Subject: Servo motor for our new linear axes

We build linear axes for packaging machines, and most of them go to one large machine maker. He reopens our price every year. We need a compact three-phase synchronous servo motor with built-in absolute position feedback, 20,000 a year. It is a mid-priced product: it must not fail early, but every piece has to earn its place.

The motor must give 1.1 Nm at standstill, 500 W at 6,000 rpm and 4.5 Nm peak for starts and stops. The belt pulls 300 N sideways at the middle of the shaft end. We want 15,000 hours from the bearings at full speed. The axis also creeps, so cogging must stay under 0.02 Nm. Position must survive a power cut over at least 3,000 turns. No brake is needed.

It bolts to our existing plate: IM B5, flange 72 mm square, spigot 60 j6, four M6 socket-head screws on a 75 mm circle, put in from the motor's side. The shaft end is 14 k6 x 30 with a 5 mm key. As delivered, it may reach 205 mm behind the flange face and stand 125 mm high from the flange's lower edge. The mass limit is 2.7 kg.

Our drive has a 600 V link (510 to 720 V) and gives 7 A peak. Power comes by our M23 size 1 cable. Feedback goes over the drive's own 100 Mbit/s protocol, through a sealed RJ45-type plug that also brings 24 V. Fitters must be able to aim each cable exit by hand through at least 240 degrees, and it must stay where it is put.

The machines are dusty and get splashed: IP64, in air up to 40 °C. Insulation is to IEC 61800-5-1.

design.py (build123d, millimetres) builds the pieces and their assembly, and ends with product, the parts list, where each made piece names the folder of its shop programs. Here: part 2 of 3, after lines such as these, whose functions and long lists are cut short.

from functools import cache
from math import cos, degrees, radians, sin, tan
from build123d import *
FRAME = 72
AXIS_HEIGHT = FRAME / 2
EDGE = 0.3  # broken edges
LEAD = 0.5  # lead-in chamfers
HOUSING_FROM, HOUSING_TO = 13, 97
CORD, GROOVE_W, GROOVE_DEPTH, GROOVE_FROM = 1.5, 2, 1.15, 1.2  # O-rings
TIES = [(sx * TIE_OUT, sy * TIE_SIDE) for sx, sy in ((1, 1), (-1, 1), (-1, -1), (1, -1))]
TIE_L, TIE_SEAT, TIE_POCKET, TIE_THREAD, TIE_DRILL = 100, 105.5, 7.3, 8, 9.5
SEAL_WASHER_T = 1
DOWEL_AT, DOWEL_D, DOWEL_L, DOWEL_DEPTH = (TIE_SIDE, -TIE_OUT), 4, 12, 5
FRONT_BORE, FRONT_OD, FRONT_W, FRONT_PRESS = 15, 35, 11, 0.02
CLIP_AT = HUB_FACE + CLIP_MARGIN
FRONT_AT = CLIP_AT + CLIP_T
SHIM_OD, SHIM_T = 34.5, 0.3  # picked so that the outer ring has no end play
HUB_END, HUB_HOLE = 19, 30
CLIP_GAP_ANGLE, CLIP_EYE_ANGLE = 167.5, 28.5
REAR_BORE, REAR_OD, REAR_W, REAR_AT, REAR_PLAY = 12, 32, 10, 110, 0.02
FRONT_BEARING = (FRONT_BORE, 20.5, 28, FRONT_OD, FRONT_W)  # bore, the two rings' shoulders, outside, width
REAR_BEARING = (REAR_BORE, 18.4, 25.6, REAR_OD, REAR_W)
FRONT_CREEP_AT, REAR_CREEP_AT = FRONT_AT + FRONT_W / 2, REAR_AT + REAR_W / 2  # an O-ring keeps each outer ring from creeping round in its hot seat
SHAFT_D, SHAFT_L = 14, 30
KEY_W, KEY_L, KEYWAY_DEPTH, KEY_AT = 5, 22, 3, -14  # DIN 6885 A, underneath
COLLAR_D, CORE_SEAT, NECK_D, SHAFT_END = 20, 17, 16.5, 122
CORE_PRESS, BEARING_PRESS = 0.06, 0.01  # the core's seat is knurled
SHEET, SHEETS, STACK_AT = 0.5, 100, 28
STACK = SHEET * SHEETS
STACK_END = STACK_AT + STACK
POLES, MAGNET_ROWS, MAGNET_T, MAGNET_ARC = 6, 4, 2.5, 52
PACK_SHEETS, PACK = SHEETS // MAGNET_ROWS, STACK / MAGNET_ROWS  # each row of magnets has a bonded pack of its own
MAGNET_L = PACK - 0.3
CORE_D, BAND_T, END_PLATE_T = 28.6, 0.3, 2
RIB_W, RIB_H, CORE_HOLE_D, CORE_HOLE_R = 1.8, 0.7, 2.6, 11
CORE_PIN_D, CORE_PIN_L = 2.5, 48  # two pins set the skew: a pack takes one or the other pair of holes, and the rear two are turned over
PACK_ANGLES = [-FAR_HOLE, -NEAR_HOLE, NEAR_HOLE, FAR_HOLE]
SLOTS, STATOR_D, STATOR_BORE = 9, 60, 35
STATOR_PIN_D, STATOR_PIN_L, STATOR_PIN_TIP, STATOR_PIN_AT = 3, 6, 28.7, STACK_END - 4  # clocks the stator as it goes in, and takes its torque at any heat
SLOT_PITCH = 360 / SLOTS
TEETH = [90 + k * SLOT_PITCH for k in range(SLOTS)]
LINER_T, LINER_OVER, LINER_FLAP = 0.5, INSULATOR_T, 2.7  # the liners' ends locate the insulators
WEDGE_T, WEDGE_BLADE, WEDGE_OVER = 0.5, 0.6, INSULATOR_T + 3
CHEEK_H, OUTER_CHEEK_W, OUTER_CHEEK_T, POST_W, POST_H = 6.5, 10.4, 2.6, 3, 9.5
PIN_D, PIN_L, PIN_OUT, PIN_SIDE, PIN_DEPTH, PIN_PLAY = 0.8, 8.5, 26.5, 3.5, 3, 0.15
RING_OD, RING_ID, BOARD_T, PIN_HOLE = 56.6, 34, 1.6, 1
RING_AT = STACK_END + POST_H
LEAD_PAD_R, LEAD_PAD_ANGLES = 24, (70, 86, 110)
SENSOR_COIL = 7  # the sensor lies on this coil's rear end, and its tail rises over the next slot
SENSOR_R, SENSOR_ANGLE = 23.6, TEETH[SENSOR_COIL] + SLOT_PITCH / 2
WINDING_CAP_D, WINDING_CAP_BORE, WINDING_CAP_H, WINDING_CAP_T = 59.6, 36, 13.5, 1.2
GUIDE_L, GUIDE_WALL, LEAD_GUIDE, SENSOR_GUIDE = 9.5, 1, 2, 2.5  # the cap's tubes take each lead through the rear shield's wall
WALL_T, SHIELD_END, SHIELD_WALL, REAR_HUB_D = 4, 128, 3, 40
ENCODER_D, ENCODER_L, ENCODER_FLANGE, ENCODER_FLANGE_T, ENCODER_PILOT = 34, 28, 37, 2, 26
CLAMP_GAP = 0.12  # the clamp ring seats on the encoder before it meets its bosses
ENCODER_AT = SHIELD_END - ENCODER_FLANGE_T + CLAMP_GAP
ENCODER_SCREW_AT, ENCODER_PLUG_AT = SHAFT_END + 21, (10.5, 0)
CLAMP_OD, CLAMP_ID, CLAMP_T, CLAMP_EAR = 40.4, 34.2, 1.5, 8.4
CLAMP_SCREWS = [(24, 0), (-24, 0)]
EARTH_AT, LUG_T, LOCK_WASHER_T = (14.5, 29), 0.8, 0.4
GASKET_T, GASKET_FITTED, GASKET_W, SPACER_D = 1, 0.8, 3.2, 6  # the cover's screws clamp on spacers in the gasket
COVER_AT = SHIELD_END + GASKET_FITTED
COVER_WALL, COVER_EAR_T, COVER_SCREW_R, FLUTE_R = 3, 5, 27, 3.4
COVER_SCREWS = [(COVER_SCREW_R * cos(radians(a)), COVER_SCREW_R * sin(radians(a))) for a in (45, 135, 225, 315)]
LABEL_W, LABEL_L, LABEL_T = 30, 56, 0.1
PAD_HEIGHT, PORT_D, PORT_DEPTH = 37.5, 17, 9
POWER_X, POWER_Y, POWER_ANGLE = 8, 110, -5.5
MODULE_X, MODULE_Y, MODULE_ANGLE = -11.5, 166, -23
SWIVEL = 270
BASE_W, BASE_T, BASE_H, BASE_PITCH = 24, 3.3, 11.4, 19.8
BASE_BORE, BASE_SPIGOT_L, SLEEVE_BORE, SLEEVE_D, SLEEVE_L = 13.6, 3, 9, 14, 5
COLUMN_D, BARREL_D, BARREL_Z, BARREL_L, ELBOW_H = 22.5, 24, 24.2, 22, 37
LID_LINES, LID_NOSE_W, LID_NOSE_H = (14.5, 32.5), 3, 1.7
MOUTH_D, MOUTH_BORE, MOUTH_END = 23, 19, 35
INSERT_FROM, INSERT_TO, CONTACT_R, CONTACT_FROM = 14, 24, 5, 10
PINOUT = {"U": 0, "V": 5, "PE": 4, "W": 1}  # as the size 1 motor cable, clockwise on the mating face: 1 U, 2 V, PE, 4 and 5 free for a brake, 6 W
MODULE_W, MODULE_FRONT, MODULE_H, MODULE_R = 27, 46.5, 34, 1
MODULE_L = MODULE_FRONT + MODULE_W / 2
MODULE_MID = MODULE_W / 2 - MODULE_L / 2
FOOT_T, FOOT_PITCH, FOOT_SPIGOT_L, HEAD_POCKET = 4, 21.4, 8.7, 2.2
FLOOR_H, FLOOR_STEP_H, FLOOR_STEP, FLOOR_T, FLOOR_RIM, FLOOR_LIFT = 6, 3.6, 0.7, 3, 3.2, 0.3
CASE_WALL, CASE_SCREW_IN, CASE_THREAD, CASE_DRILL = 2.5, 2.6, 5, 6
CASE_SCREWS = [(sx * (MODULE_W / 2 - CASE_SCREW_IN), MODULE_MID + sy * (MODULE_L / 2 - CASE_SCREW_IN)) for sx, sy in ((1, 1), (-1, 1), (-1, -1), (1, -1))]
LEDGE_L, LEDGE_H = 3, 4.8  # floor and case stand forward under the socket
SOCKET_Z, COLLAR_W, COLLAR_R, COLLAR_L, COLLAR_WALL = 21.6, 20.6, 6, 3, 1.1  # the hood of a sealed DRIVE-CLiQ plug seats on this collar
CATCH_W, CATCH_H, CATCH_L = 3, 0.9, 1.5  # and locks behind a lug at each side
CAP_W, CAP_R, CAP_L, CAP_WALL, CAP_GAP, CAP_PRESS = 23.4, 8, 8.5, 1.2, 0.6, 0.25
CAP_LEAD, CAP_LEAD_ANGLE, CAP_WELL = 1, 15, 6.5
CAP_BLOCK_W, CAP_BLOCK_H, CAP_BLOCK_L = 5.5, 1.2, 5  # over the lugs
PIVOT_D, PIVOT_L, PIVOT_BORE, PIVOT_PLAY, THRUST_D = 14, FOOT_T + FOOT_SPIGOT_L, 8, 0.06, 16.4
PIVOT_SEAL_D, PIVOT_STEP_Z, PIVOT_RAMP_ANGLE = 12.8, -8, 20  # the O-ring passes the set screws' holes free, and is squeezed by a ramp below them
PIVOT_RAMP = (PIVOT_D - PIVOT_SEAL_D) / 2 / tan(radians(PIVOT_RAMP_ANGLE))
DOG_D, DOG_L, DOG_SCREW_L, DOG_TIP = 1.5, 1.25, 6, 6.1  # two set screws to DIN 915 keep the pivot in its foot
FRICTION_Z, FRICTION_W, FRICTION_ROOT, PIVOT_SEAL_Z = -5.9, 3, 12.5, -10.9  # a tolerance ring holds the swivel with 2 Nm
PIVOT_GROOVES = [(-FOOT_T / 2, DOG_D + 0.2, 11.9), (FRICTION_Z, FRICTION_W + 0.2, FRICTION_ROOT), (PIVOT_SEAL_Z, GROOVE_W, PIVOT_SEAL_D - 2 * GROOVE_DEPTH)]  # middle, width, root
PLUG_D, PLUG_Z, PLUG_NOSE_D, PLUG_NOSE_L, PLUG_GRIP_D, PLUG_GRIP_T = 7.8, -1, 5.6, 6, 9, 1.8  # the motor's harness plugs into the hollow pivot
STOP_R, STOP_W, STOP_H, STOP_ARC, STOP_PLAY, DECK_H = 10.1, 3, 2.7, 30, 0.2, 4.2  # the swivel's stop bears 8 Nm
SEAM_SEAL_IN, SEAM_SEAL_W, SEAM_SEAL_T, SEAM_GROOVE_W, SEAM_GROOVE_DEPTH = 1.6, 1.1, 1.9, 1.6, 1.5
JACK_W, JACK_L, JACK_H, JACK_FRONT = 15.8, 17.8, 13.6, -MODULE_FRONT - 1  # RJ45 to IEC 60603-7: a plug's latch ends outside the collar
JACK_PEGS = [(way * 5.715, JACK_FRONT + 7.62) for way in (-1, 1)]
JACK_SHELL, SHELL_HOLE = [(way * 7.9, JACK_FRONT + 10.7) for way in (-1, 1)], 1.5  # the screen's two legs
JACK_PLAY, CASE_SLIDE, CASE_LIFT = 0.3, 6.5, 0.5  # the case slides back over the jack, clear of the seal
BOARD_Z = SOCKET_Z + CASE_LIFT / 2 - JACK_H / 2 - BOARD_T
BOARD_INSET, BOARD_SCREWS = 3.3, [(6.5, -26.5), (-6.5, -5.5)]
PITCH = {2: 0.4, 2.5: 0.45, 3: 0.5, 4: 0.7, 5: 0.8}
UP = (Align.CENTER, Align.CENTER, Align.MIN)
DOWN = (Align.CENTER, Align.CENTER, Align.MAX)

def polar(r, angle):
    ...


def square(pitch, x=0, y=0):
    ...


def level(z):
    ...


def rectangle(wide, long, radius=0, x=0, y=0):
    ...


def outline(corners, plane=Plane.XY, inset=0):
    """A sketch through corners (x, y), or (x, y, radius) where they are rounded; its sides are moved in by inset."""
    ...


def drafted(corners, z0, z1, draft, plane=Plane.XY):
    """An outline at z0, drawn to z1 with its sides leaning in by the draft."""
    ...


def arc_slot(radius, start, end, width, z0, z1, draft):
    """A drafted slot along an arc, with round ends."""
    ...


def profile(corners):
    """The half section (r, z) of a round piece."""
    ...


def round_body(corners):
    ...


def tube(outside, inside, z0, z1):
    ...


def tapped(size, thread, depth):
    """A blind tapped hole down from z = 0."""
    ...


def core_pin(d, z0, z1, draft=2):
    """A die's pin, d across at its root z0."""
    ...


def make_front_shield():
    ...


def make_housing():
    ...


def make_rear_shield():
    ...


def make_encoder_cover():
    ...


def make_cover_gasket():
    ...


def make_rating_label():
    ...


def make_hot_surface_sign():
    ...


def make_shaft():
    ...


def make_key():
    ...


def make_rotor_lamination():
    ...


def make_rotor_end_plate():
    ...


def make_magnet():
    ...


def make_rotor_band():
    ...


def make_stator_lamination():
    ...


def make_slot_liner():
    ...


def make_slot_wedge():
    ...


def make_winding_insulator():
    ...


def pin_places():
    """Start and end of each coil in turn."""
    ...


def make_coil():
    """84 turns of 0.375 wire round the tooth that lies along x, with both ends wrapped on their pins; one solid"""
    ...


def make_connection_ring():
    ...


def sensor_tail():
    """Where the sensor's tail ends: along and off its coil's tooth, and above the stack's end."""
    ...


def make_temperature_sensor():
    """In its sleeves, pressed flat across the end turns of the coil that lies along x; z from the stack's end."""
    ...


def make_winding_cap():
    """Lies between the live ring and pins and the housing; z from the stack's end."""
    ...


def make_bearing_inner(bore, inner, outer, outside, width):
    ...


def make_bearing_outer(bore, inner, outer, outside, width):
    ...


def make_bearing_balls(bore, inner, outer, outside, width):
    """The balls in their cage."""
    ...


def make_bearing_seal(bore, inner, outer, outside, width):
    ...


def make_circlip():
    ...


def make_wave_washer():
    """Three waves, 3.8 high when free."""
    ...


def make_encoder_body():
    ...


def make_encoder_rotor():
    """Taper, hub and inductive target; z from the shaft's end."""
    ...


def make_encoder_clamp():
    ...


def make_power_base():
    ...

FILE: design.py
def make_power_elbow():
    barrel, top = BARREL_D / 2, ELBOW_H - BARREL_Z
    along = Plane((0, 0, BARREL_Z), x_dir=(-1, 0, 0), z_dir=(0, 1, 0))
    with BuildPart() as elbow:
        # barrel with its ridge; the back is rounded like the column, and the ridge is bevelled there
        with BuildSketch(along.offset(-barrel)):
            Circle(barrel)
            add(outline([(9.8, 6.4), (4.6, top, 5), (-4.6, top, 5), (-9.8, 6.4)]))
        extrude(amount=barrel + BARREL_L - 4)
        back = outline([(barrel - 0.4, 0), (barrel - 0.4, ELBOW_H - 5), (barrel - 1.2, ELBOW_H - 3), (barrel - 3.5, ELBOW_H + 0.1), (BARREL_D, ELBOW_H + 0.1), (BARREL_D, 0)],
                       Plane.XZ.rotated((0, 0, 180)))
        revolve(back, Axis.Z, 180, mode=Mode.SUBTRACT)
        # the seam of the round lid in the back
        with BuildPart(mode=Mode.SUBTRACT):
            with BuildSketch(along):
                with Locations((0, -0.8)):
                    Circle(barrel - 1.1)
                    Circle(barrel - 1.5, mode=Mode.SUBTRACT)
            extrude(amount=-BARREL_D)
            Cylinder(barrel - 1.3, 2 * ELBOW_H, mode=Mode.SUBTRACT)
        # a line across the lid at its top and its foot, and its nose over the base's collar
        for z in LID_LINES:
            line = [(barrel - 0.65, z - 0.15), (BARREL_D, z - 0.15), (BARREL_D, z + 0.15), (barrel - 0.65, z + 0.15)]
            revolve(outline(line, Plane.XZ.rotated((0, 0, 240))), Axis.Z, 60, mode=Mode.SUBTRACT)
        nose = [(COLUMN_D / 2 + 0.05, BASE_H - LID_NOSE_H), (barrel - 0.15, BASE_H - LID_NOSE_H), (barrel - 0.15, BASE_H + 1), (barrel - 0.6, BASE_H + 2.2),
                (COLUMN_D / 2 - 1, BASE_H + 2.2), (COLUMN_D / 2 - 1, BASE_H + 0.5), (COLUMN_D / 2 + 0.05, BASE_H + 0.5)]
        nose_arc = degrees(LID_NOSE_W / barrel)
        revolve(outline(nose, Plane.XZ.rotated((0, 0, 270 - nose_arc / 2))), Axis.Z, nose_arc)
        # column, and the sleeve that turns in the base
        revolve(profile([(0, 3.05), (9.45, 3.05), (9.45, 4.95), (8.45, 4.95), (8.45, BASE_H + 0.05), (COLUMN_D / 2 - 0.3, BASE_H + 0.05), (COLUMN_D / 2, BASE_H + 0.4),
                         (COLUMN_D / 2, BARREL_Z), (0, BARREL_Z)]), Axis.Z)
        with Locations(along):
            add(round_body([(0, BARREL_L - 4), (barrel + 0.5, BARREL_L - 4), (barrel + 0.5, BARREL_L), (MOUTH_D / 2, BARREL_L), (MOUTH_D / 2, MOUTH_END - LEAD),
                            (MOUTH_D / 2 - LEAD, MOUTH_END), (0, MOUTH_END)]))
            add(round_body([(0, -7), (8, -7, 4), (8, INSERT_FROM), (MOUTH_BORE / 2, INSERT_FROM), (MOUTH_BORE / 2, MOUTH_END), (0, MOUTH_END)]), mode=Mode.SUBTRACT)
        Cylinder(6.8, BARREL_Z, align=UP, mode=Mode.SUBTRACT)
    return elbow.part


def make_power_insert():
    with BuildPart() as insert:
        Cylinder(MOUTH_BORE / 2, INSERT_TO - INSERT_FROM, align=UP)
        with PolarLocations(CONTACT_R, 6):
            Hole(1.5)
    return insert.part


def make_power_contact():
    with BuildPart() as contact:
        revolve(profile([(0, 0), (1.5, 0), (1.5, INSERT_TO - CONTACT_FROM), (1, INSERT_TO - CONTACT_FROM), (1, 22, 0.8), (0, 22)]), Axis.Z)
    return contact.part


def make_power_cap():
    with BuildPart() as cap:
        revolve(profile([(0, 0), (MOUTH_D / 2, 0), (MOUTH_D / 2, -9), (13, -9), (13, 1.5, 1), (0, 1.5)]), Axis.Z)
    return cap.part


def make_earth_lug():
    with BuildPart() as lug:
        with BuildSketch():
            Circle(2.8)
            Rectangle(6, 2, align=(Align.MAX, Align.CENTER))
        extrude(amount=LUG_T)
        with Locations((-6, 0, 1.4)):
            Cylinder(1.35, 4, rotation=(0, 90, 0))
        Hole(1.6)
    return lug.part


# ================= Sensor module
def module_corners(inset):
    """The module's inside: its corners are cut off for the screws."""
    x, y = MODULE_W / 2 - inset, MODULE_L / 2 - inset
    cut, radius = (inset + 4.6) / cos(radians(45)) - 2 * inset, 5 - inset
    half = [(x, cut - y), (x, y - cut), (x - cut, y), (cut - x, y)]
    return [(way * u, MODULE_MID + way * v, radius) for way in (1, -1) for u, v in half]


def seam_band(width, z0, z1):
    """A drafted band along the module's seam."""
    with BuildPart() as band:
        add(drafted(module_corners(SEAM_SEAL_IN - width / 2), z0, z1, 5))
        add(drafted(module_corners(SEAM_SEAL_IN + width / 2), z0, z1, -5), mode=Mode.SUBTRACT)
    return band.part


@cache
def module_foot_casting():
    spigot, step = PORT_D / 2 - 0.1, FOOT_T + PIVOT_STEP_Z
    with BuildPart() as casting:
        add(drafted(rectangle(MODULE_W, MODULE_W, 2), 0, FOOT_T, 1.5))
        with Locations(*square(FOOT_PITCH + 4.6)):
            add(drafted(rectangle(10, 10, 2.7), FOOT_T - HEAD_POCKET, FOOT_T, -3), mode=Mode.SUBTRACT)
        with Locations(*square(FOOT_PITCH)):
            add(core_pin(3, FOOT_T - HEAD_POCKET, 0, 3), mode=Mode.SUBTRACT)
        revolve(profile([(0, 0), (spigot, 0), (spigot - 0.15, EDGE - FOOT_SPIGOT_L), (spigot - 0.15 - EDGE, -FOOT_SPIGOT_L), (0, -FOOT_SPIGOT_L)]), Axis.Z)
        revolve(profile([(0, FOOT_T), (PIVOT_D / 2 - 0.25, FOOT_T), (PIVOT_D / 2 - 0.5, step), (PIVOT_SEAL_D / 2 - 0.3, step - PIVOT_RAMP),
                         (PIVOT_SEAL_D / 2 - 0.45, -FOOT_SPIGOT_L), (0, -FOOT_SPIGOT_L)]), Axis.Z, mode=Mode.SUBTRACT)
        add(arc_slot(STOP_R, 90 - STOP_ARC / 2, 90 + STOP_ARC / 2, STOP_W, FOOT_T, FOOT_T + STOP_H, 3))
    return casting.part


def foot_bore():
    """(r, z) from the top: lead-in, the swivel's bore, the O-ring's ramp and its seat."""
    r, seat, step = PIVOT_D / 2, PIVOT_SEAL_D / 2, FOOT_T + PIVOT_STEP_Z
    return [(r + EDGE, FOOT_T), (r, FOOT_T - EDGE), (r, step), (seat, step - PIVOT_RAMP), (seat, -FOOT_SPIGOT_L)]


def make_module_foot():
    with BuildPart() as foot:
        add(module_foot_casting())
        revolve(profile([(0, FOOT_T), *foot_bore(), (0, -FOOT_SPIGOT_L)]), Axis.Z, mode=Mode.SUBTRACT)
        with Locations((0, 0, FOOT_T / 2)):
            Cylinder(2.5 / 2, MODULE_W + 1, rotation=(0, 90, 0), mode=Mode.SUBTRACT)
    return foot.part


@cache
def module_floor_casting():
    stop, reach = 90 - MODULE_ANGLE, STOP_ARC / 2 - degrees(STOP_PLAY / STOP_R)
    with BuildPart() as casting:
        add(drafted(rectangle(MODULE_W, MODULE_L + LEDGE_L, MODULE_R, y=MODULE_MID - LEDGE_L / 2), FLOOR_H, FLOOR_LIFT, 1.2))
        # a step along each side, and a pocket for a screw head at each corner
        with GridLocations(MODULE_W, 0, 2, 1):
            add(drafted(rectangle(2 * FLOOR_STEP, MODULE_L + 2 * LEDGE_L + 2, y=MODULE_MID), FLOOR_STEP_H, 0, -2), mode=Mode.SUBTRACT)
        with GridLocations(MODULE_W, MODULE_L + 2 * LEDGE_L, 2, 2):
            add(drafted(rectangle(9.8, 9.8 + 2 * LEDGE_L, 2.3, y=MODULE_MID), HEAD_POCKET, 0, -3), mode=Mode.SUBTRACT)
        with Locations(*CASE_SCREWS):
            add(core_pin(2.6, HEAD_POCKET, FLOOR_H, 2.5), mode=Mode.SUBTRACT)
        # the tray, the seal's groove, the deck over the stop's track and the board's posts
        add(drafted(module_corners(FLOOR_RIM), FLOOR_H, FLOOR_T, 3.5), mode=Mode.SUBTRACT)
        add(seam_band(SEAM_GROOVE_W, FLOOR_H, FLOOR_H - SEAM_GROOVE_DEPTH), mode=Mode.SUBTRACT)
        revolve(profile([(STOP_R - 3.2, FLOOR_T), (STOP_R + 2.3, FLOOR_T), (STOP_R + 2.2, DECK_H), (STOP_R - 3, DECK_H)]), Axis.Z)
        with Locations(*BOARD_SCREWS):
            add(core_pin(4.9, FLOOR_T, BOARD_Z, 1))
        add(core_pin(THRUST_D + 0.2, FLOOR_LIFT, -EDGE, 5))
        add(core_pin(PIVOT_D + 0.9, -EDGE, PIVOT_STEP_Z, 1))
        add(core_pin(PIVOT_SEAL_D + 1, PIVOT_STEP_Z, -PIVOT_L, 2))
        add(core_pin(PIVOT_BORE - 0.4, FLOOR_T, -PIVOT_L, 1.3), mode=Mode.SUBTRACT)
        # the track of the foot's lug ends the swivel both ways
        add(arc_slot(STOP_R, stop - reach, stop + SWIVEL + reach, STOP_W + 2 * STOP_PLAY, FLOOR_LIFT, STOP_H + STOP_PLAY, 3), mode=Mode.SUBTRACT)
    return casting.part


def pivot_steps():
    """The pivot's outside (r, z), from its end to the thrust face."""
    r, seat = (PIVOT_D - PIVOT_PLAY) / 2, PIVOT_SEAL_D / 2 - PIVOT_PLAY
    return [(seat - EDGE, -PIVOT_L), (seat, EDGE - PIVOT_L), (seat, PIVOT_STEP_Z - PIVOT_RAMP + 0.2), (r, PIVOT_STEP_Z + 0.2), (r, 0)]


def make_module_floor():
    with BuildPart() as floor:
        add(module_floor_casting())
        revolve(profile([(THRUST_D, -PIVOT_L - 1), (0, -PIVOT_L - 1), (0, -PIVOT_L), *pivot_steps(), (THRUST_D, 0)]), Axis.Z, mode=Mode.SUBTRACT)
        add(tube(PIVOT_BORE, 0, -PIVOT_L, FLOOR_T), mode=Mode.SUBTRACT)
        for z, width, root in PIVOT_GROOVES:
            add(tube(THRUST_D, root, z - width / 2, z + width / 2), mode=Mode.SUBTRACT)
        with Locations(*[(*at, BOARD_Z) for at in BOARD_SCREWS]):
            add(tapped(2, CASE_THREAD + 0.5, CASE_DRILL + 0.5), mode=Mode.SUBTRACT)
    return floor.part


SOCKET_FACE = Plane((0, -MODULE_FRONT, SOCKET_Z), x_dir=(1, 0, 0), z_dir=(0, -1, 0))


def case_room():
    with BuildPart() as room:
        add(drafted(module_corners(CASE_WALL), FLOOR_H, MODULE_H - 2, 1.15))
        fillet(room.edges().group_by(Axis.Z)[-1], 1)
    return room.part


@cache
def module_case_casting():
    collar, inside, window = rectangle(COLLAR_W, COLLAR_W, COLLAR_R), COLLAR_W - 2 * COLLAR_WALL, rectangle(JACK_W + JACK_PLAY, JACK_H + JACK_PLAY + CASE_LIFT, 0.4)
    with BuildPart() as casting:
        # the ledge, with a saddle for the cap or the plug's hood
        add(drafted(rectangle(MODULE_W, MODULE_L + LEDGE_L, MODULE_R, y=MODULE_MID - LEDGE_L / 2), FLOOR_H, FLOOR_H + LEDGE_H, 0.6))
        add(drafted(rectangle(CAP_W + 0.4, CAP_W + 0.4, CAP_R), -0.5, LEDGE_L + 1, -2, SOCKET_FACE), mode=Mode.SUBTRACT)
        add(drafted(rectangle(MODULE_W, MODULE_L, MODULE_R, y=MODULE_MID), FLOOR_H, MODULE_H, 0.6))
        fillet(casting.edges().group_by(Axis.Z)[-1], 0.5)
        # sealing collar with its lead-in and two lugs, and the window that the jack stands in
        extrude(outline(collar, SOCKET_FACE.offset(-0.5)), COLLAR_L + 0.5 - LEAD)
        add(drafted(collar, COLLAR_L - LEAD, COLLAR_L, 30, SOCKET_FACE))
        extrude(outline(rectangle(COLLAR_W + 2 * CATCH_H, CATCH_W, 0.4), SOCKET_FACE.offset(COLLAR_L - CATCH_L)), CATCH_L)
        add(drafted(rectangle(inside, inside, COLLAR_R - COLLAR_WALL), -0.4, COLLAR_L + 1, -2, SOCKET_FACE), mode=Mode.SUBTRACT)
        add(drafted(window, -6, 0, -1.5, SOCKET_FACE), mode=Mode.SUBTRACT)
        add(case_room(), mode=Mode.SUBTRACT)
    return casting.part


def make_module_case():
    with BuildPart() as case:
        add(module_case_casting())
        with Locations(*[Location((*at, FLOOR_H), (180, 0, 0)) for at in CASE_SCREWS]):
            add(tapped(2, CASE_THREAD, CASE_DRILL), mode=Mode.SUBTRACT)
    return case.part


def make_module_seal():
    with BuildPart() as seal:
        add(seam_band(SEAM_SEAL_W, 0, SEAM_SEAL_T))
    return seal.part


def cap_well(wall=0):
    """The finger well in the cap's face, or with a wall, what lies round it."""
    with BuildPart() as well:
        for z, wide, high in ((CAP_L, 13, 15.5), (CAP_L - 2.5, 12.4, 12), (CAP_L - CAP_WELL - wall, 11.6, 11)):
            with BuildSketch(level(z)):
                RectangleRounded(wide + 2 * wall, high + 2 * wall, 3.5 + wall)
        loft(ruled=True)
    return well.part


def cap_room():
    seat = rectangle(COLLAR_W - CAP_PRESS, COLLAR_W - CAP_PRESS, COLLAR_R - CAP_PRESS / 2)
    with BuildPart() as room:
        add(drafted(seat, CAP_LEAD, 0, -CAP_LEAD_ANGLE))
        extrude(outline(seat, level(CAP_LEAD)), COLLAR_L - CAP_GAP - CAP_LEAD)
        add(drafted(seat, COLLAR_L - CAP_GAP, CAP_L - CAP_WALL - 0.3, 4))
        add(drafted(rectangle(COLLAR_W + 2 * CATCH_H + 0.5, CATCH_W + 0.6, 0.4), 0, COLLAR_L - CAP_GAP, 2))
        add(cap_well(CAP_WALL), mode=Mode.SUBTRACT)
    return room.part


def make_signal_cap():
    with BuildPart() as cap:
        add(drafted(rectangle(CAP_W, CAP_W, CAP_R), 0, CAP_L, 4))
        fillet(cap.edges().group_by(Axis.Z)[-1], 1.5)
        add(cap_well(), mode=Mode.SUBTRACT)
        # grip bar across the well, a block over each of the collar's lugs, and a lifting ear at one side
        add(drafted(rectangle(13.6, 2.2), CAP_L - CAP_WELL - 0.5, CAP_L, 1))
        with GridLocations(CAP_W, 0, 2, 1):
            add(drafted(rectangle(2 * CAP_BLOCK_H, CAP_BLOCK_W, 0.6), 0, CAP_BLOCK_L, 3))
        add(drafted(rectangle(4, 1.6, 0.7, CAP_W / 2 + 1.8), 0, CAP_WALL, 2))
        add(cap_room(), mode=Mode.SUBTRACT)
    return cap.part


def board_corners(inset):
    """The module's inside, shorter at the rear by the way that the case slides."""
    return [(x, y - CASE_SLIDE * (y > MODULE_MID)) for x, y, _ in module_corners(inset)]


def make_interface_board():
    with BuildPart() as board:
        extrude(outline(board_corners(BOARD_INSET)), BOARD_T)
        with Locations(*BOARD_SCREWS):
            Hole(1.1)
        with Locations(*JACK_PEGS):
            Hole(1.6)
        with Locations(*JACK_SHELL):
            Hole(SHELL_HOLE / 2)
    return board.part


def make_signal_jack():
    with BuildPart() as jack:
        Box(JACK_W, JACK_L, JACK_H, align=(Align.CENTER, Align.MIN, Align.MIN))
        with BuildSketch(Plane.XZ):
            for wide, z0, z1 in ((11.9, 4.6, 11.5), (6.3, 3, 4.6), (4.1, 1.6, 3)):
                with Locations((0, (z0 + z1) / 2)):
                    Rectangle(wide, z1 - z0)
        extrude(amount=-13, mode=Mode.SUBTRACT)
    return jack.part


def make_pivot_socket():
    """Stands under the board, and reaches into the hollow pivot."""
    with BuildPart() as socket:
        Cylinder(PLUG_D / 2, BOARD_Z - PLUG_Z, align=UP)
        chamfer(socket.edges().sort_by(Axis.Z)[0], EDGE)
        Cylinder(PLUG_NOSE_D / 2, PLUG_NOSE_L, align=UP, mode=Mode.SUBTRACT)
        with Locations((0, PLUG_NOSE_D / 2, 0)):
            Box(1.1, 1.1, PLUG_NOSE_L, align=UP, mode=Mode.SUBTRACT)
    return socket.part


def make_pivot_plug():
    """Its nose, with a key, stands above z = 0."""
    grip = -PIVOT_L - PLUG_Z - 0.1
    with BuildPart() as plug:
        revolve(profile([(0, PLUG_NOSE_L), (PLUG_NOSE_D / 2 - EDGE, PLUG_NOSE_L), (PLUG_NOSE_D / 2, PLUG_NOSE_L - EDGE), (PLUG_NOSE_D / 2, 0), (PLUG_D / 2, 0, EDGE),
                         (PLUG_D / 2, grip), (PLUG_GRIP_D / 2, grip), (PLUG_GRIP_D / 2, grip - PLUG_GRIP_T, 0.6), (0, grip - PLUG_GRIP_T)]), Axis.Z)
        with Locations((0, PLUG_NOSE_D / 2, 0)):
            Box(1, 1, PLUG_NOSE_L - 1, align=UP)
    return plug.part


def make_plug(ways):
    """Its nose, with a key, stands above z = 0."""
    with BuildPart() as plug:
        Box(ways + 1, 2, 3, align=UP)
        Box(ways + 1.6, 2.8, 2, align=DOWN)
        with Locations((0, 1, 0)):
            Box(0.9, 0.7, 3, align=UP)
    return plug.part


# ================= Standard parts
def make_screw(d, length, head_d, head_h):
    with BuildPart() as screw:
        Cylinder(head_d / 2, head_h, align=UP)
        chamfer(screw.edges().sort_by(Axis.Z)[-1], d / 10)
        Cylinder(d / 2, length, align=DOWN)
        with BuildSketch(level(head_h)):
            RegularPolygon(0.4 * d, 6, major_radius=False)
        extrude(amount=-0.55 * head_h, mode=Mode.SUBTRACT)
    return screw.part


def make_pin(d, length):
    with BuildPart() as pin:
        Cylinder(d / 2, length, align=UP)
        chamfer(pin.edges().filter_by(GeomType.CIRCLE), d / 10)
    return pin.part


def make_washer(bore, outside, thickness):
    with BuildPart() as washer:
        Cylinder(outside / 2, thickness, align=UP)
        Hole(bore / 2)
    return washer.part


def make_toothed_washer():
    with BuildPart() as washer:
        add(make_washer(3.2, 6, LOCK_WASHER_T))
        with PolarLocations(3, 6):
            Box(1.4, 1, 2 * LOCK_WASHER_T, mode=Mode.SUBTRACT)
    return washer.part


def make_dog_screw():
    """Its tip lies at z = 0."""
    with BuildPart() as screw:
        revolve(profile([(0, 0), (DOG_D / 2, 0), (DOG_D / 2, DOG_L), (2.5 / 2, DOG_L + EDGE), (2.5 / 2, DOG_SCREW_L), (0, DOG_SCREW_L)]), Axis.Z)
        with BuildSketch(level(DOG_SCREW_L)):
            RegularPolygon(1.3 / 2, 6, major_radius=False)
        extrude(amount=-2, mode=Mode.SUBTRACT)
    return screw.part


def make_tolerance_ring():
    """A split strip with 14 waves, whose crests stand 0.1 proud of the bore when free."""
    strip, waves = 0.2, 14
    low, high = FRICTION_ROOT / 2 + 0.01, PIVOT_D / 2 + 0.1 - strip
    inside = [(r, (k + share) * 360 / waves) for k in range(waves) for r, share in ((low, 0.1), (high, 0.4), (high, 0.6), (low, 0.9))]
    with BuildPart() as ring:
        extrude(outline([polar(r, angle) for r, angle in inside] + [polar(r + strip, angle) for r, angle in inside[::-1]]), FRICTION_W / 2, both=True)
    return ring.part


def make_o_ring(bore):
    with BuildPart() as ring:
        Torus((bore + CORD) / 2, CORD / 2)
    return ring.part


# ================= Places
MOTOR = Location(Plane((0, 0, AXIS_HEIGHT), x_dir=(-1, 0, 0), z_dir=(0, 1, 0)))
BASE = Pos(POWER_X, POWER_Y, AXIS_HEIGHT + PAD_HEIGHT)
ELBOW = BASE * Rot(0, 0, POWER_ANGLE)
BARREL = ELBOW * Location(Plane((0, 0, BARREL_Z), x_dir=(-1, 0, 0), z_dir=(0, 1, 0)))
FOOT = Pos(MODULE_X, MODULE_Y, AXIS_HEIGHT + PAD_HEIGHT)
MODULE = FOOT * Pos(0, 0, FOOT_T) * Rot(0, 0, MODULE_ANGLE)
OVER = Rot(0, 180, 0)


def on_axis(z, at=(0, 0), angle=0):
    return MOTOR * Location((*at, z), (0, 0, angle))


def rotor_sheet_place(k):
    angle = PACK_ANGLES[k // PACK_SHEETS]
    return on_axis(STACK_AT + (k + 0.5) * SHEET, angle=angle) * Rot(180 * (angle > 0), 0, 0) * Pos(0, 0, -SHEET / 2)


def magnet_angle(k):
    return PACK_ANGLES[k // POLES] + k % POLES * 360 / POLES


def point(place, x=0, y=0, z=0):
    return list((place * Pos(x, y, z)).position)


def heading(place, x=0, y=0, z=0):
    return list((place * Pos(x, y, z)).position - place.position)


def copies(name, count):
    return [f"{name}-{k + 1}" for k in range(count)]


if __name__ == "__main__":
    stator_sheet, rotor_sheet, end_plate, magnet = make_stator_lamination(), make_rotor_lamination(), make_rotor_end_plate(), make_magnet()
    liner, wedge, insulator, coil, coil_pin = make_slot_liner(), make_slot_wedge(), make_winding_insulator(), make_coil(), make_pin(PIN_D, PIN_L)
    front_seal, rear_seal, contact, port_ring = make_bearing_seal(*FRONT_BEARING), make_bearing_seal(*REAR_BEARING), make_power_contact(), make_o_ring(PORT_D)
    dowel, core_rod, dog_screw = make_pin(DOWEL_D, DOWEL_L), make_pin(CORE_PIN_D, CORE_PIN_L), make_dog_screw()
    seal_washer, spacer = make_washer(4.1, 7, SEAL_WASHER_T), make_washer(3.2, SPACER_D, GASKET_FITTED)
    tie_screw, cover_screw, clamp_screw = make_screw(4, TIE_L, 7, 4), make_screw(3, 12, 5.5, 3), make_screw(3, 8, 5.5, 3)
    base_screw, foot_screw = make_screw(2.5, 8, 4.5, 2.5), make_screw(2.5, 6, 4.7, 1.4)
    case_screw, board_screw = make_screw(2, 8, 3.8, 2), make_screw(2, 6, 3.8, 2)
    seal_at = GROOVE_FROM + GROOVE_W / 2

    assembly = Compound(children=[
        MOTOR * make_front_shield(),  # Front shield-1
        MOTOR * make_housing(),  # Housing-1
        MOTOR * make_rear_shield(),  # Rear shield-1
        MOTOR * make_encoder_cover(),  # Encoder cover-1
        on_axis(SHIELD_END - (GASKET_T - GASKET_FITTED) / 2) * make_cover_gasket(),  # Cover gasket-1
        *[on_axis(SHIELD_END, at) * spacer for at in COVER_SCREWS],  # Cover spacer
        Pos(0, HOUSING_TO - 1 - LABEL_L / 2, FRAME) * make_rating_label(),  # Rating label-1
        Pos(0, HOUSING_FROM + 10, FRAME) * make_hot_surface_sign(),  # Hot-surface sign-1
        on_axis(HOUSING_FROM + seal_at) * make_o_ring(56),  # Front housing O-ring-1
        on_axis(HOUSING_TO - seal_at) * make_o_ring(58),  # Housing O-ring-1
        on_axis(STATOR_PIN_AT, (0, STATOR_PIN_TIP)) * Rot(-90, 0, 0) * make_pin(STATOR_PIN_D, STATOR_PIN_L),  # Stator pin-1
        *[on_axis(z, DOWEL_AT) * dowel for z in (HOUSING_FROM - DOWEL_DEPTH, HOUSING_TO + DOWEL_DEPTH - DOWEL_L)],  # Dowel
        *[on_axis(TIE_SEAT, at) * seal_washer for at in TIES],  # Sealing washer
        *[on_axis(TIE_SEAT + SEAL_WASHER_T, at) * tie_screw for at in TIES],  # Tie screw
        *[on_axis(COVER_AT + COVER_EAR_T, at) * cover_screw for at in COVER_SCREWS],  # Cover screw
        *[on_axis(STACK_AT + k * SHEET) * stator_sheet for k in range(SHEETS)],  # Stator lamination
        *[on_axis(STACK_AT - LINER_OVER, angle=tooth + SLOT_PITCH / 2) * liner for tooth in TEETH],  # Slot liner
        *[on_axis(STACK_AT - WEDGE_OVER, angle=tooth + SLOT_PITCH / 2) * wedge for tooth in TEETH],  # Slot wedge
        on_axis(STACK_AT) * OVER * insulator,  # Winding insulator-1
        on_axis(STACK_END) * insulator,  # Winding insulator-2
        *[on_axis(STACK_AT + STACK / 2, angle=tooth) * coil for tooth in TEETH],  # Coil
        *[on_axis(STACK_END + CHEEK_H - PIN_DEPTH, at) * coil_pin for at in pin_places()],  # Terminal pin
        on_axis(RING_AT) * make_connection_ring(),  # Connection ring-1
        on_axis(STACK_END, angle=TEETH[SENSOR_COIL]) * make_temperature_sensor(),  # Temperature sensor-1
        on_axis(STACK_END) * make_winding_cap(),  # Winding cap-1
        MOTOR * make_shaft(),  # Shaft-1
        Pos(0, KEY_AT, AXIS_HEIGHT - SHAFT_D / 2 + KEYWAY_DEPTH) * make_key(),  # Key-1
        *[rotor_sheet_place(k) * rotor_sheet for k in range(SHEETS)],  # Rotor lamination
        *[on_axis(STACK_AT + (STACK - CORE_PIN_L) / 2, (way * CORE_HOLE_R, 0)) * core_rod for way in (1, -1)],  # Core pin
        *[on_axis(z) * end_plate for z in (STACK_AT - END_PLATE_T, STACK_END)],  # Rotor end plate
        *[on_axis(STACK_AT + (k // POLES + 0.5) * PACK - MAGNET_L / 2, angle=magnet_angle(k)) * magnet for k in range(POLES * MAGNET_ROWS)],  # Magnet
        on_axis(STACK_AT - END_PLATE_T) * make_rotor_band(),  # Rotor band-1
        on_axis(FRONT_AT) * make_bearing_inner(*FRONT_BEARING),  # Front bearing inner ring-1
        on_axis(FRONT_AT) * make_bearing_outer(*FRONT_BEARING),  # Front bearing outer ring-1

        on_axis(FRONT_AT) * make_bearing_balls(*FRONT_BEARING),  # Front bearing balls-1
        *[side * front_seal for side in (on_axis(FRONT_AT), on_axis(FRONT_AT + FRONT_W) * OVER)],  # Front bearing seal
        on_axis(CLIP_AT, angle=CLIP_GAP_ANGLE) * make_circlip(),  # Circlip-1
        on_axis(FRONT_AT + FRONT_W) * make_washer(HUB_HOLE, SHIM_OD, SHIM_T),  # Bearing shim-1
        on_axis(FRONT_CREEP_AT) * make_o_ring(34.5),  # Front bearing O-ring-1
        on_axis(REAR_AT) * make_bearing_inner(*REAR_BEARING),  # Rear bearing inner ring-1
        on_axis(REAR_AT) * make_bearing_outer(*REAR_BEARING),  # Rear bearing outer ring-1
        on_axis(REAR_AT) * make_bearing_balls(*REAR_BEARING),  # Rear bearing balls-1
        *[side * rear_seal for side in (on_axis(REAR_AT), on_axis(REAR_AT + REAR_W) * OVER)],  # Rear bearing seal
        on_axis(REAR_AT + REAR_W) * make_wave_washer(),  # Wave washer-1
        on_axis(REAR_CREEP_AT) * make_o_ring(31.5),  # Bearing O-ring-1
        on_axis(ENCODER_AT) * make_encoder_body(),  # Encoder body-1
        on_axis(SHAFT_END) * make_encoder_rotor(),  # Encoder rotor-1
        on_axis(ENCODER_SCREW_AT) * make_screw(3, 35, 5.5, 3),  # Encoder screw-1
        on_axis(SHIELD_END + CLAMP_GAP) * make_encoder_clamp(),  # Encoder clamp-1
        *[on_axis(SHIELD_END + CLAMP_GAP + CLAMP_T, at) * clamp_screw for at in CLAMP_SCREWS],  # Clamp screw
        on_axis(ENCODER_AT + ENCODER_L, ENCODER_PLUG_AT, -90) * OVER * make_plug(6),  # Encoder plug-1
        on_axis(SHIELD_END, EARTH_AT) * make_earth_lug(),  # Earth lug-1
        on_axis(SHIELD_END + LUG_T, EARTH_AT) * make_toothed_washer(),  # Toothed washer-1
        on_axis(SHIELD_END + LUG_T + LOCK_WASHER_T, EARTH_AT) * make_screw(3, 6, 5.5, 3),  # Earth screw-1
        *[seat * Pos(0, 0, -GROOVE_DEPTH / 2) * port_ring for seat in (BASE, FOOT)],  # Port O-ring
        BASE * make_power_base(),  # Power socket base-1
        BASE * Pos(0, 0, -BASE_SPIGOT_L) * make_washer(SLEEVE_BORE, SLEEVE_D, SLEEVE_L),  # Lead sleeve-1
        *[BASE * Pos(*at, BASE_T) * base_screw for at in square(BASE_PITCH)],  # Socket screw
        ELBOW * make_power_elbow(),  # Power socket elbow-1
        BARREL * Pos(0, 0, INSERT_FROM) * make_power_insert(),  # Power insert-1
        *[BARREL * Pos(*polar(CONTACT_R, 60 * k), CONTACT_FROM) * contact for k in range(6)],  # Power contact
        BARREL * Pos(0, 0, MOUTH_END) * make_power_cap(),  # Power cap-1
        FOOT * make_module_foot(),  # Module foot-1
        *[FOOT * Pos(*at, FOOT_T - HEAD_POCKET) * foot_screw for at in square(FOOT_PITCH)],  # Foot screw
        *[FOOT * Location((way * DOG_TIP, 0, FOOT_T / 2), (0, way * 90, 0)) * dog_screw for way in (1, -1)],  # Pivot screw
        MODULE * make_module_floor(),  # Module floor-1
        MODULE * Pos(0, 0, PIVOT_SEAL_Z) * make_o_ring(10.5),  # Pivot O-ring-1
        MODULE * Pos(0, 0, FRICTION_Z) * make_tolerance_ring(),  # Tolerance ring-1
        MODULE * Pos(0, 0, FLOOR_H - SEAM_GROOVE_DEPTH) * make_module_seal(),  # Module seal-1
        MODULE * make_module_case(),  # Module case-1
        *[MODULE * Pos(*at, HEAD_POCKET) * OVER * case_screw for at in CASE_SCREWS],  # Case screw
        MODULE * Pos(0, 0, BOARD_Z) * make_interface_board(),  # Interface board-1
        *[MODULE * Pos(*at, BOARD_Z + BOARD_T) * board_screw for at in BOARD_SCREWS],  # Board screw
        MODULE * Pos(0, JACK_FRONT, BOARD_Z + BOARD_T) * make_signal_jack(),  # Signal jack-1
        MODULE * Pos(0, 0, PLUG_Z) * make_pivot_socket(),  # Pivot socket-1
        MODULE * Pos(0, 0, PLUG_Z) * make_pivot_plug(),  # Pivot plug-1
        MODULE * Location(SOCKET_FACE.offset(CAP_GAP)) * make_signal_cap(),  # Signal cap-1
    ])

    REAR, FRONT, ABOVE, BELOW = [0, 1, 0], [0, -1, 0], [0, 0, 1], [0, 0, -1]
    stator_sheets, rotor_sheets, magnets = copies("Stator lamination", SHEETS), copies("Rotor lamination", SHEETS), copies("Magnet", POLES * MAGNET_ROWS)
    packs = [rotor_sheets[k:k + PACK_SHEETS] for k in range(0, SHEETS, PACK_SHEETS)]
    front_bearing = "deep-groove ball bearing 6202-2RS C3, 15 x 35 x 11, light-contact FKM seals, synthetic polyurea grease for 160 C"
    rear_bearing = "deep-groove ball bearing 6201-2RS C3, 12 x 32 x 10, light-contact FKM seals, synthetic polyurea grease for 160 C"
    encoder = "bearingless inductive multiturn absolute encoder, 37 mm, 16 periods, 4096 turns, 5 V 0.15 A"
    plug_end = -PIVOT_L - 0.1 - PLUG_GRIP_T
    socket = "M23 power socket, size 1, angled, swivels 270 degrees against its own friction, 630 V 30 A"

    def put(names, way, travel):
        return {"put": [names] if isinstance(names, str) else names, "from": way, "travel": travel}

    def bearing(end):
        return [f"{end} bearing {part}" for part in ("inner ring-1", "outer ring-1", "balls-1", "seal-1", "seal-2")]

    def to_contact(k, x, y):
        """A lead's way up through the socket's column to the crimp end of contact k."""
        return [["frame", point(BASE, x, y, -4), ABOVE], ["elbow", point(ELBOW, x, y, 12), ABOVE],
                ["elbow", point(BARREL, *polar(CONTACT_R, 60 * k), CONTACT_FROM), heading(BARREL, z=1)]]

    def loop(radius, places, way=1):
        """A turn of slack inside the cover, for the swivel and for lifting cover or module off; places are (angle, way behind the port)."""
        return [["frame", point(MOTOR, *polar(radius, angle), MODULE_Y + behind), heading(MOTOR, *polar(1, angle + way * 90))] for angle, behind in places]

    def phase_lead(angle, turn_x, turn_z, k, x, y, colour):
        """Through its guide into the cover, where its slack turns, and back to the socket."""
        start, out, back = polar(LEAD_PAD_R, angle), Vector(turn_x, 22), Vector(-POWER_X - x, 27.8)
        return {"d": 1.6, "finish": f"{colour} plastic", "through": [
            *[["frame", point(MOTOR, *start, z), REAR] for z in (RING_AT + BOARD_T, STACK_END + WINDING_CAP_H + GUIDE_L + 1)],
            ["frame", point(MOTOR, out.X, out.Y, turn_z), REAR],
            ["frame", point(MOTOR, *(out + back) / 2 + Vector(0, 0, turn_z + (back - out).length / 2)), heading(MOTOR, *(back - out).normalized())],
            *[["frame", point(MOTOR, back.X, back.Y, z), FRONT] for z in (turn_z, POWER_Y + y + 6)], *to_contact(k, x, y)]}

    product = {
        "name": "Synchronous servo motor, 72 mm flange",
        "yearly": 20000,
        "pieces": {
            "Front shield": {"folder": "front_shield", "material": "aluminium A380", "finish": "aluminium"},
            "Housing": {"folder": "housing", "material": "aluminium 6061-T6", "finish": "aluminium"},
            "Rear shield": {"folder": "rear_shield", "material": "aluminium A380", "finish": "aluminium"},
            "Encoder cover": {"folder": "encoder_cover", "material": "aluminium A380", "finish": "aluminium"},
            "Cover gasket": {"folder": "cover_gasket", "material": "rubber FKM", "finish": "black rubber"},
            "Rating label": {"folder": "rating_label", "material": "PET", "finish": "light grey plastic"},
            # both laminations are fully annealed, and bought as strip with its insulating bonding varnish
            "Stator lamination": {"folder": "stator_lamination", "material": "electrical steel M400-50A", "finish": "steel"},
            "Rotor lamination": {"folder": "rotor_lamination", "material": "electrical steel M400-50A", "finish": "steel"},
            "Slot liner": {"folder": "slot_liner", "material": "PPSU", "finish": "white plastic"},
            "Slot wedge": {"folder": "slot_wedge", "material": "PPSU", "finish": "white plastic"},
            "Winding cap": {"folder": "winding_cap", "material": "PPS-GF40", "finish": "black plastic"},
            "Winding insulator": {"folder": "winding_insulator", "material": "PPS-GF40", "finish": "black plastic"},
            "Connection ring": {"folder": "connection_ring", "material": "FR4", "finish": "green plastic"},
            "Shaft": {"folder": "shaft", "material": "steel C45", "finish": "steel"},
            "Rotor end plate": {"folder": "rotor_end_plate", "material": "brass C260", "finish": "brass"},
            "Encoder clamp": {"folder": "encoder_clamp", "material": "stainless steel 304", "finish": "stainless steel"},
            "Module foot": {"folder": "module_foot", "material": "zinc", "finish": "#2a282e paint", "threads": [
                {"male": False, "d": 2.5, "pitch": PITCH[2.5], "from": [way * MODULE_W / 2, 0, FOOT_T / 2], "to": [way * PIVOT_D / 2, 0, FOOT_T / 2]} for way in (1, -1)]},
            "Module floor": {"folder": "module_floor", "material": "zinc", "finish": "zinc"},
            "Module case": {"folder": "module_case", "material": "zinc", "finish": "zinc"},
            "Module seal": {"folder": "module_seal", "material": "silicone", "finish": "light grey rubber"},
            "Interface board": {"folder": "interface_board", "material": "FR4", "finish": "green plastic"},
            "Signal cap": {"folder": "signal_cap", "material": "LDPE", "finish": "white plastic", "flexible": True},
            "Coil": {"bought": "enamelled copper winding wire 0.375, class H, 84 turns, 1.8 ohm", "material": "copper", "finish": "copper", "grams": 11.4},
            "Terminal pin": {"bought": "tinned brass terminal pin 0.8 x 8.5", "material": "brass", "finish": "tin", "grams": 0.03},
            "Temperature sensor": {"bought": "temperature sensor KTY84-130, element and leads in reinforced insulation to IEC 61800-5-1, three sleeves, 4 kV", "material": "glass",
                                   "finish": "#c8a060 plastic", "grams": 0.2},
            "Magnet": {"bought": "NdFeB arc magnet N38UH, 2.5 x 12.2, 52 degrees", "material": "steel", "finish": "nickel", "grams": 3.2},
            "Core pin": {"bought": "ground steel pin 2.5 x 48", "material": "steel", "finish": "steel", "grams": 1.8},
            "Rotor band": {"bought": "glass-fibre banding tape 0.15, two layers", "material": "glass fibre", "finish": "#d8cf9a plastic", "grams": 3},
            "Key": {"bought": "parallel key DIN 6885 A 5 x 5 x 22", "material": "steel", "finish": "steel", "grams": 4},
            "Front bearing inner ring": {"bought": front_bearing, "material": "bearing steel 100Cr6", "finish": "steel", "grams": 12},
            "Front bearing outer ring": {"bought": front_bearing, "material": "bearing steel 100Cr6", "finish": "steel", "grams": 24},
            "Front bearing balls": {"bought": front_bearing, "material": "bearing steel 100Cr6", "finish": "steel", "grams": 7},
            "Front bearing seal": {"bought": front_bearing, "material": "rubber FKM", "finish": "#27345e plastic", "grams": 1},
            "Rear bearing inner ring": {"bought": rear_bearing, "material": "bearing steel 100Cr6", "finish": "steel", "grams": 10},
            "Rear bearing outer ring": {"bought": rear_bearing, "material": "bearing steel 100Cr6", "finish": "steel", "grams": 19},
            "Rear bearing balls": {"bought": rear_bearing, "material": "bearing steel 100Cr6", "finish": "steel", "grams": 7},
            "Rear bearing seal": {"bought": rear_bearing, "material": "rubber FKM", "finish": "#27345e plastic", "grams": 0.7},
            "Circlip": {"bought": "internal circlip DIN 472 35 x 1.5", "material": "spring steel", "finish": "blackened steel", "grams": 3.5, "flexible": True},
            "Bearing shim": {"bought": "bearing shim 30 x 34.5 x 0.3, picked from 0.1 to 0.6", "material": "spring steel", "finish": "steel", "grams": 0.5},
            "Wave washer": {"bought": "bearing preload wave washer 31 x 24.2 x 0.4, free height 3.8, 90 N at 2", "material": "spring steel", "finish": "blackened steel", "grams": 0.9, "flexible": True},
            "Encoder body": {"bought": encoder, "material": "aluminium", "finish": "dark grey plastic", "grams": 70},
            "Encoder rotor": {"bought": encoder, "material": "steel", "finish": "steel", "grams": 15},
            "Power socket base": {"bought": socket, "material": "zinc", "finish": "zinc", "grams": 20},
            "Power socket elbow": {"bought": socket, "material": "zinc", "finish": "zinc", "grams": 75},
            "Power insert": {"bought": "M23 contact insert, 5 + PE", "material": "PA6", "finish": "#b01820 plastic", "grams": 3},
            "Power contact": {"bought": "crimp pin contact 2 mm, 30 A", "material": "brass", "finish": "gold", "grams": 1},
            "Power cap": {"bought": "M23 dust cap", "material": "LDPE", "finish": "black plastic", "grams": 2},
            "Earth lug": {"bought": "crimp ring lug M3, 1 mm2", "material": "copper", "finish": "tin", "grams": 0.3},
            "Toothed washer": {"bought": "toothed lock washer DIN 6797 A 3.2", "material": "spring steel", "finish": "zinc steel", "grams": 0.05},
            "Lead sleeve": {"bought": "silicone cable sleeve 9 x 14 x 5", "material": "silicone", "finish": "black rubber", "grams": 0.5},
            "Signal jack": {"bought": "shielded RJ45 jack with two 24 V contacts, for DRIVE-CLiQ, right-angle, 1.5 A", "material": "PBT", "finish": "nickel", "grams": 4},
            "Pivot socket": {"bought": "circular socket, 8 mm, 8 ways, keyed, board-mounting, 1 A", "material": "PA6", "finish": "black plastic", "grams": 1},
            "Pivot plug": {"bought": "circular snap-in plug, 8 mm, 8 ways, keyed, crimp contacts, 1 A", "material": "PA6", "finish": "black plastic", "grams": 1},
            "Encoder plug": {"bought": "crimp plug, 1 mm pitch, 6 ways, keyed, 1 A, for 125 C", "material": "PBT", "finish": "white plastic", "grams": 0.2},
            "Front housing O-ring": {"bought": "ORING 56x1.5", "material": "rubber FKM"},
            "Front bearing O-ring": {"bought": "ORING 34.5x1.5", "material": "rubber FKM"},
            "Housing O-ring": {"bought": "ORING 58x1.5", "material": "rubber FKM"},
            "Bearing O-ring": {"bought": "ORING 31.5x1.5", "material": "rubber FKM"},
            "Port O-ring": {"bought": "ORING 17x1.5", "material": "rubber FKM"},
            "Pivot O-ring": {"bought": "ORING 10.5x1.5", "material": "rubber FKM"},
            "Sealing washer": {"bought": "copper sealing washer 4 x 7 x 1", "material": "copper", "finish": "copper", "grams": 0.2},
            "Cover spacer": {"bought": "spacer washer 3.2 x 6 x 0.8", "material": "stainless steel 304", "finish": "stainless steel", "grams": 0.13},
            "Hot-surface sign": {"bought": "self-adhesive hot-surface sign ISO 7010 W017, 25 mm", "material": "PET", "finish": "#f2c200 plastic", "grams": 0.04},
            "Dowel": {"bought": "ISO2338 4x12"},
            "Stator pin": {"bought": "ISO2338 3x6"},
            "Tolerance ring": {"bought": "spring tolerance ring 14 x 12.5 x 3, slips at 2 Nm", "material": "stainless steel 301", "finish": "stainless steel", "grams": 0.2, "flexible": True},
            # the screws come with a locking patch to DIN 267-28, but for the earth screw, which has its toothed washer
            "Pivot screw": {"bought": "dog-point set screw DIN 915 M2.5 x 6", "material": "stainless steel 304", "finish": "stainless steel", "grams": 0.15,
                            "threads": [{"male": True, "d": 2.5, "pitch": PITCH[2.5], "from": [0, 0, DOG_SCREW_L], "to": [0, 0, DOG_L]}]},
            "Tie screw": {"bought": "ISO4762 M4x100", "finish": "zinc steel"},
            "Cover screw": {"bought": "ISO4762 M3x12", "finish": "zinc steel"},
            "Encoder screw": {"bought": "ISO4762 M3x35", "finish": "zinc steel"},
            "Clamp screw": {"bought": "ISO4762 M3x8", "finish": "zinc steel"},
            "Earth screw": {"bought": "ISO4762 M3x6", "finish": "zinc steel"},
            "Socket screw": {"bought": "ISO4762 M2.5x8", "finish": "zinc steel"},
            "Foot screw": {"bought": "ISO7380 M2.5x6"},
            "Case screw": {"bought": "ISO4762 M2x8", "finish": "zinc steel"},
            "Board screw": {"bought": "ISO4762 M2x6", "finish": "zinc steel"},
        },
        "tolerances": {
            # 15 m5: this fit holds the rotor against a push on the shaft
            "Shaft": {"features": [{"at": [(FRONT_BORE + BEARING_PRESS) / 2, 0, FRONT_AT + FRONT_W / 2], "size": [-0.003, 0.005]}]},
            # the largest bore still bites on the knurl
            **{name: {"features": [{"at": [CORE_SEAT / 2, 0, thick / 2], "size": [-0.04, 0.015]}]} for name, thick in (("Rotor lamination", SHEET), ("Rotor end plate", END_PLATE_T))},
        },
        "bodies": {
            "frame": ["Front shield-1"],
            "rotor": ["Shaft-1", "Key-1", *rotor_sheets, *copies("Core pin", 2), *copies("Rotor end plate", 2), *magnets, "Rotor band-1",
                      "Front bearing inner ring-1", "Rear bearing inner ring-1", "Encoder rotor-1", "Encoder screw-1"],
            "elbow": ["Power socket elbow-1", "Power insert-1", *copies("Power contact", 6), "Power cap-1"],
            "module": ["Module floor-1", "Pivot O-ring-1", "Tolerance ring-1", "Module seal-1", "Module case-1", *copies("Case screw", 4), "Interface board-1", *copies("Board screw", 2),
                       "Signal jack-1", "Pivot socket-1", "Pivot plug-1", "Signal cap-1"],
        },
        "joins": [
            ["Rating label-1", "Housing-1", "glue"], ["Hot-surface sign-1", "Housing-1", "glue"],
            ["Dowel-1", "Front shield-1", "press"], ["Dowel-2", "Rear shield-1", "press"], ["Stator pin-1", "Housing-1", "press"],
            *[[a, b, "glue"] for stack in (stator_sheets, *packs) for a, b in zip(stack, stack[1:])],  # the bonding varnish
            # shrunk in as one stack, whose outside and notch are wetted with a retaining compound for 180 C (Loctite 648)
            *[[sheet, "Housing-1", join] for sheet in stator_sheets for join in ("press", "glue")],
            ["Winding insulator-1", stator_sheets[0], "glue"], ["Winding insulator-2", stator_sheets[-1], "glue"],
            *[[f"Slot liner-{k + 1}", f"Coil-{k + 1}", "glue"] for k in range(SLOTS)],  # the impregnating resin
            *[[f"Slot wedge-{k + 1}", f"Slot liner-{k + 1}", "glue"] for k in range(SLOTS)],
            ["Temperature sensor-1", f"Coil-{SENSOR_COIL + 1}", "glue"], ["Winding cap-1", "Winding insulator-2", "glue"],
            *[[name, "Winding insulator-2", "glue"] for name in copies("Coil", SLOTS)],
            *[[name, "Winding insulator-2", "glue"] for name in copies("Terminal pin", 2 * SLOTS)],  # set in class H epoxy
            *[[f"Terminal pin-{k + 1}", f"Coil-{k // 2 + 1}", "solder"] for k in range(2 * SLOTS)],
            *[[name, "Connection ring-1", "solder"] for name in copies("Terminal pin", 2 * SLOTS)],
            ["Key-1", "Shaft-1", "press"],
            *[[name, "Shaft-1", "press"] for name in (*rotor_sheets, *copies("Rotor end plate", 2), "Front bearing inner ring-1", "Rear bearing inner ring-1")],
            # each magnet also lies in adhesive between the ribs of its pack, across the edges of 24 sheets, and so do the core pins in their holes
            *[["Rotor band-1", name, "glue"] for name in (*magnets, *copies("Rotor end plate", 2))],
            ["Front bearing outer ring-1", "Front shield-1", "press"],
            ["Front bearing O-ring-1", "Front bearing outer ring-1", "press"], ["Front bearing O-ring-1", "Front shield-1", "press"],
            ["Bearing O-ring-1", "Rear bearing outer ring-1", "press"], ["Bearing O-ring-1", "Rear shield-1", "press"],  # the outer ring still slides along the axis
            # plugs, insert and contacts latch, and the dust cap grips the socket's thread, as they are sold
            ["Encoder plug-1", "Encoder body-1", "press"], ["Pivot plug-1", "Pivot socket-1", "press"],
            *[[name, "Interface board-1", "solder"] for name in ("Signal jack-1", "Pivot socket-1")],
            ["Power insert-1", "Power socket elbow-1", "press"], ["Power cap-1", "Power socket elbow-1", "press"],
            *[[name, "Power insert-1", "press"] for name in copies("Power contact", 6)],
            ["Lead sleeve-1", "Power socket base-1", "press"],
            ["Signal cap-1", "Module case-1", "press"],
        ],
        "joints": [
            {"name": "shaft", "type": "hinge", "on": "frame", "moves": "rotor", "at": point(MOTOR), "axis": REAR},
            # each connector has its whole swing once the other is turned aside
            {"name": "power swivel", "type": "hinge", "on": "frame", "moves": "elbow", "at": point(BASE), "axis": ABOVE, "range": [-SWIVEL, 0],
             "after": {"signal swivel": -90}, "holds_by": ["Power socket base-1", "Power socket elbow-1"]},
            {"name": "signal swivel", "type": "hinge", "on": "frame", "moves": "module", "at": point(FOOT), "axis": ABOVE, "range": [-SWIVEL, 0],
             "after": {"power swivel": -90}, "holds_by": ["Tolerance ring-1", "Module foot-1"]},
        ],
        "stops": [{"joint": "signal swivel", "at": end, "between": ["Module floor-1", "Module foot-1"]} for end in (0, -SWIVEL)],
        # 252 turns a phase (5.4 ohm) on 0.54 mWb a pole, hot, with a skew factor of 0.96, give 0.70 Nm/A: 1.1 Nm at 1.6 A, about 4.6 Nm at 7 A; 6000 rpm
        "drives": [{"joint": "shaft", "by": ["Coil-1", "Magnet-1"], "rated": 1.1, "peak": 4.5, "speed": 36000, "brake": False}],
        "tools": [{"on": "Shaft-1", "at": point(MOTOR, z=-SHAFT_L / 2), "payload_kg": 30}],  # there is no payload: this is the shaft end's radial load
        "carries": [{"on": ["Shaft-1"], "newtons": 300}],
        # Rails. Motor: the drive's inverter, 510 to 720 V link, 1.6 A, 7 A peak, through the M23 socket. Logic: the drive's 24 V, 0.1 A, by the RJ45 jack's two
        # power contacts, a fuse and a suppressor; the interface board makes 5 V, 0.25 A and 3.3 V, 0.25 A from it. Its 0 V floats; the cable's screen ends on the frame.
        # Winding: leads U, V, W (0.75 mm2) to the connection ring, three coils in series a phase, in star. Earth: the socket's PE contact to the lug on the rear shield.
        # Encoder: 5 V, clock and data from the board's transceivers, by the six-core harness. Temperature sensor: the board's analogue input, by a twin lead in reinforced
        # insulation, which has a way of its own through the rear shield. Harness and twin lead end in one plug in the module's pivot; a TVS array at its socket clamps clock and data.
        # There is no brake, fan or stop button: two power contacts are spare, and the drive removes the torque.
        # The phase leads have 60 of slack in the cover, so that their contacts come 35 out of the socket's mouth to be latched in the insert.
        "cables": [
            phase_lead(LEAD_PAD_ANGLES[0], 6.5, SHIELD_END + 14, PINOUT["U"], -3, -1, "brown"),
            phase_lead(LEAD_PAD_ANGLES[1], 2, SHIELD_END + 11, PINOUT["V"], 0, -3, "black"),
            phase_lead(LEAD_PAD_ANGLES[2], -2, SHIELD_END + 8, PINOUT["W"], 3, -1, "grey"),
            {"d": 1.6, "finish": "#8fb82a plastic", "through": [
                ["frame", point(MOTOR, EARTH_AT[0] - 8, EARTH_AT[1], SHIELD_END + 1.4), [1, 0, 0]],
                ["frame", point(MOTOR, -1.5, 26.5, SHIELD_END - 5), FRONT], ["frame", point(MOTOR, -2.5, 27.2, POWER_Y + 8), FRONT], *to_contact(PINOUT["PE"], -2.2, 2.4)]},
            {"d": 3, "finish": "grey plastic", "through": [
                ["frame", point(MOTOR, *ENCODER_PLUG_AT, ENCODER_AT + ENCODER_L + 2), REAR],
                ["frame", point(MOTOR, 6.6, 8.4, MODULE_Y + 2.5), heading(MOTOR, -0.55, 0.67, 0.5)],
                *loop(14, ((125, 9), (195, 10), (265, 8), (345, 5.5))),
                ["frame", point(FOOT, 3, 2, -19), ABOVE], ["module", point(MODULE, 1, 1.8, plug_end), ABOVE]]},
            {"d": 2.2, "finish": "red plastic", "through": [
                ["frame", point(on_axis(STACK_END, angle=TEETH[SENSOR_COIL]), *sensor_tail()), REAR],
                ["frame", point(MOTOR, *polar(SENSOR_R, SENSOR_ANGLE), STACK_END + WINDING_CAP_H + GUIDE_L + 1), REAR],
                *[["frame", point(MOTOR, 22, 8, z), REAR] for z in (SHIELD_END - 4, SHIELD_END + 20)],
                *loop(17.5, ((-25, -6.5), (-95, -6), (-165, -5), (-230, -4)), -1),
                ["frame", point(FOOT, 7, -2.5, -18.5), [-0.9, 0, 0.45]], ["module", point(MODULE, 2, -1, plug_end), ABOVE]]},
        ],
        "order": [
            {"put": ["Front shield-1"]},
            put(["Bearing shim-1", "Front bearing O-ring-1"], FRONT, 25),
            put(bearing("Front"), FRONT, 25),
            put("Circlip-1", FRONT, 15),
            put(["Dowel-1", "Front housing O-ring-1"], REAR, 20),
            # the four packs are bonded and pinned into one core, which is pressed on at one stroke
            *[{"group": f"pack {k + 1}", "steps": [{"put": [pack[0]]}, *[put(name, REAR, 5) for name in pack[1:]]]} for k, pack in enumerate(packs)],
            {"group": "core", "steps": [{"put": ["@pack 1"]}, put(copies("Core pin", 2), REAR, 15), *[put(f"@pack {k + 1}", REAR, 40) for k in range(1, MAGNET_ROWS)]]},
            {"group": "rotor", "steps": [
                {"put": ["Shaft-1"]},
                put("Rotor end plate-1", REAR, 100),
                put("@core", REAR, 100),
                *[put(name, heading(MOTOR, *polar(1, magnet_angle(k))), 15) for k, name in enumerate(magnets)],
                put("Rotor end plate-2", REAR, 50),
                {"put": ["Rotor band-1"], "in_place": "wound"},
                put(bearing("Rear"), REAR, 20)]},
            put("@rotor", REAR, 60),  # a sleeve backs the front bearing's inner ring
            {"group": "housing", "steps": [{"put": ["Housing-1"]}, put("Stator pin-1", ABOVE, 10)]},
            {"group": "stator", "steps": [
                {"put": [stator_sheets[0]]},
                *[put(name, REAR, 5) for name in stator_sheets[1:]],
                put(copies("Slot liner", SLOTS), REAR, 60),
                put("Winding insulator-1", FRONT, 10),
                put("Winding insulator-2", REAR, 10),
                put(copies("Terminal pin", 2 * SLOTS), REAR, 10),
                {"put": copies("Coil", SLOTS), "in_place": "wound"},
                put(copies("Slot wedge", SLOTS), REAR, 70),
                put("Temperature sensor-1", REAR, 10),
                put("Connection ring-1", REAR, 10),
                put("Winding cap-1", REAR, 15),
                put("@housing", FRONT, 85)]},  # hot and degreased, at one stroke over the wet compound
            put("@stator", REAR, 120),
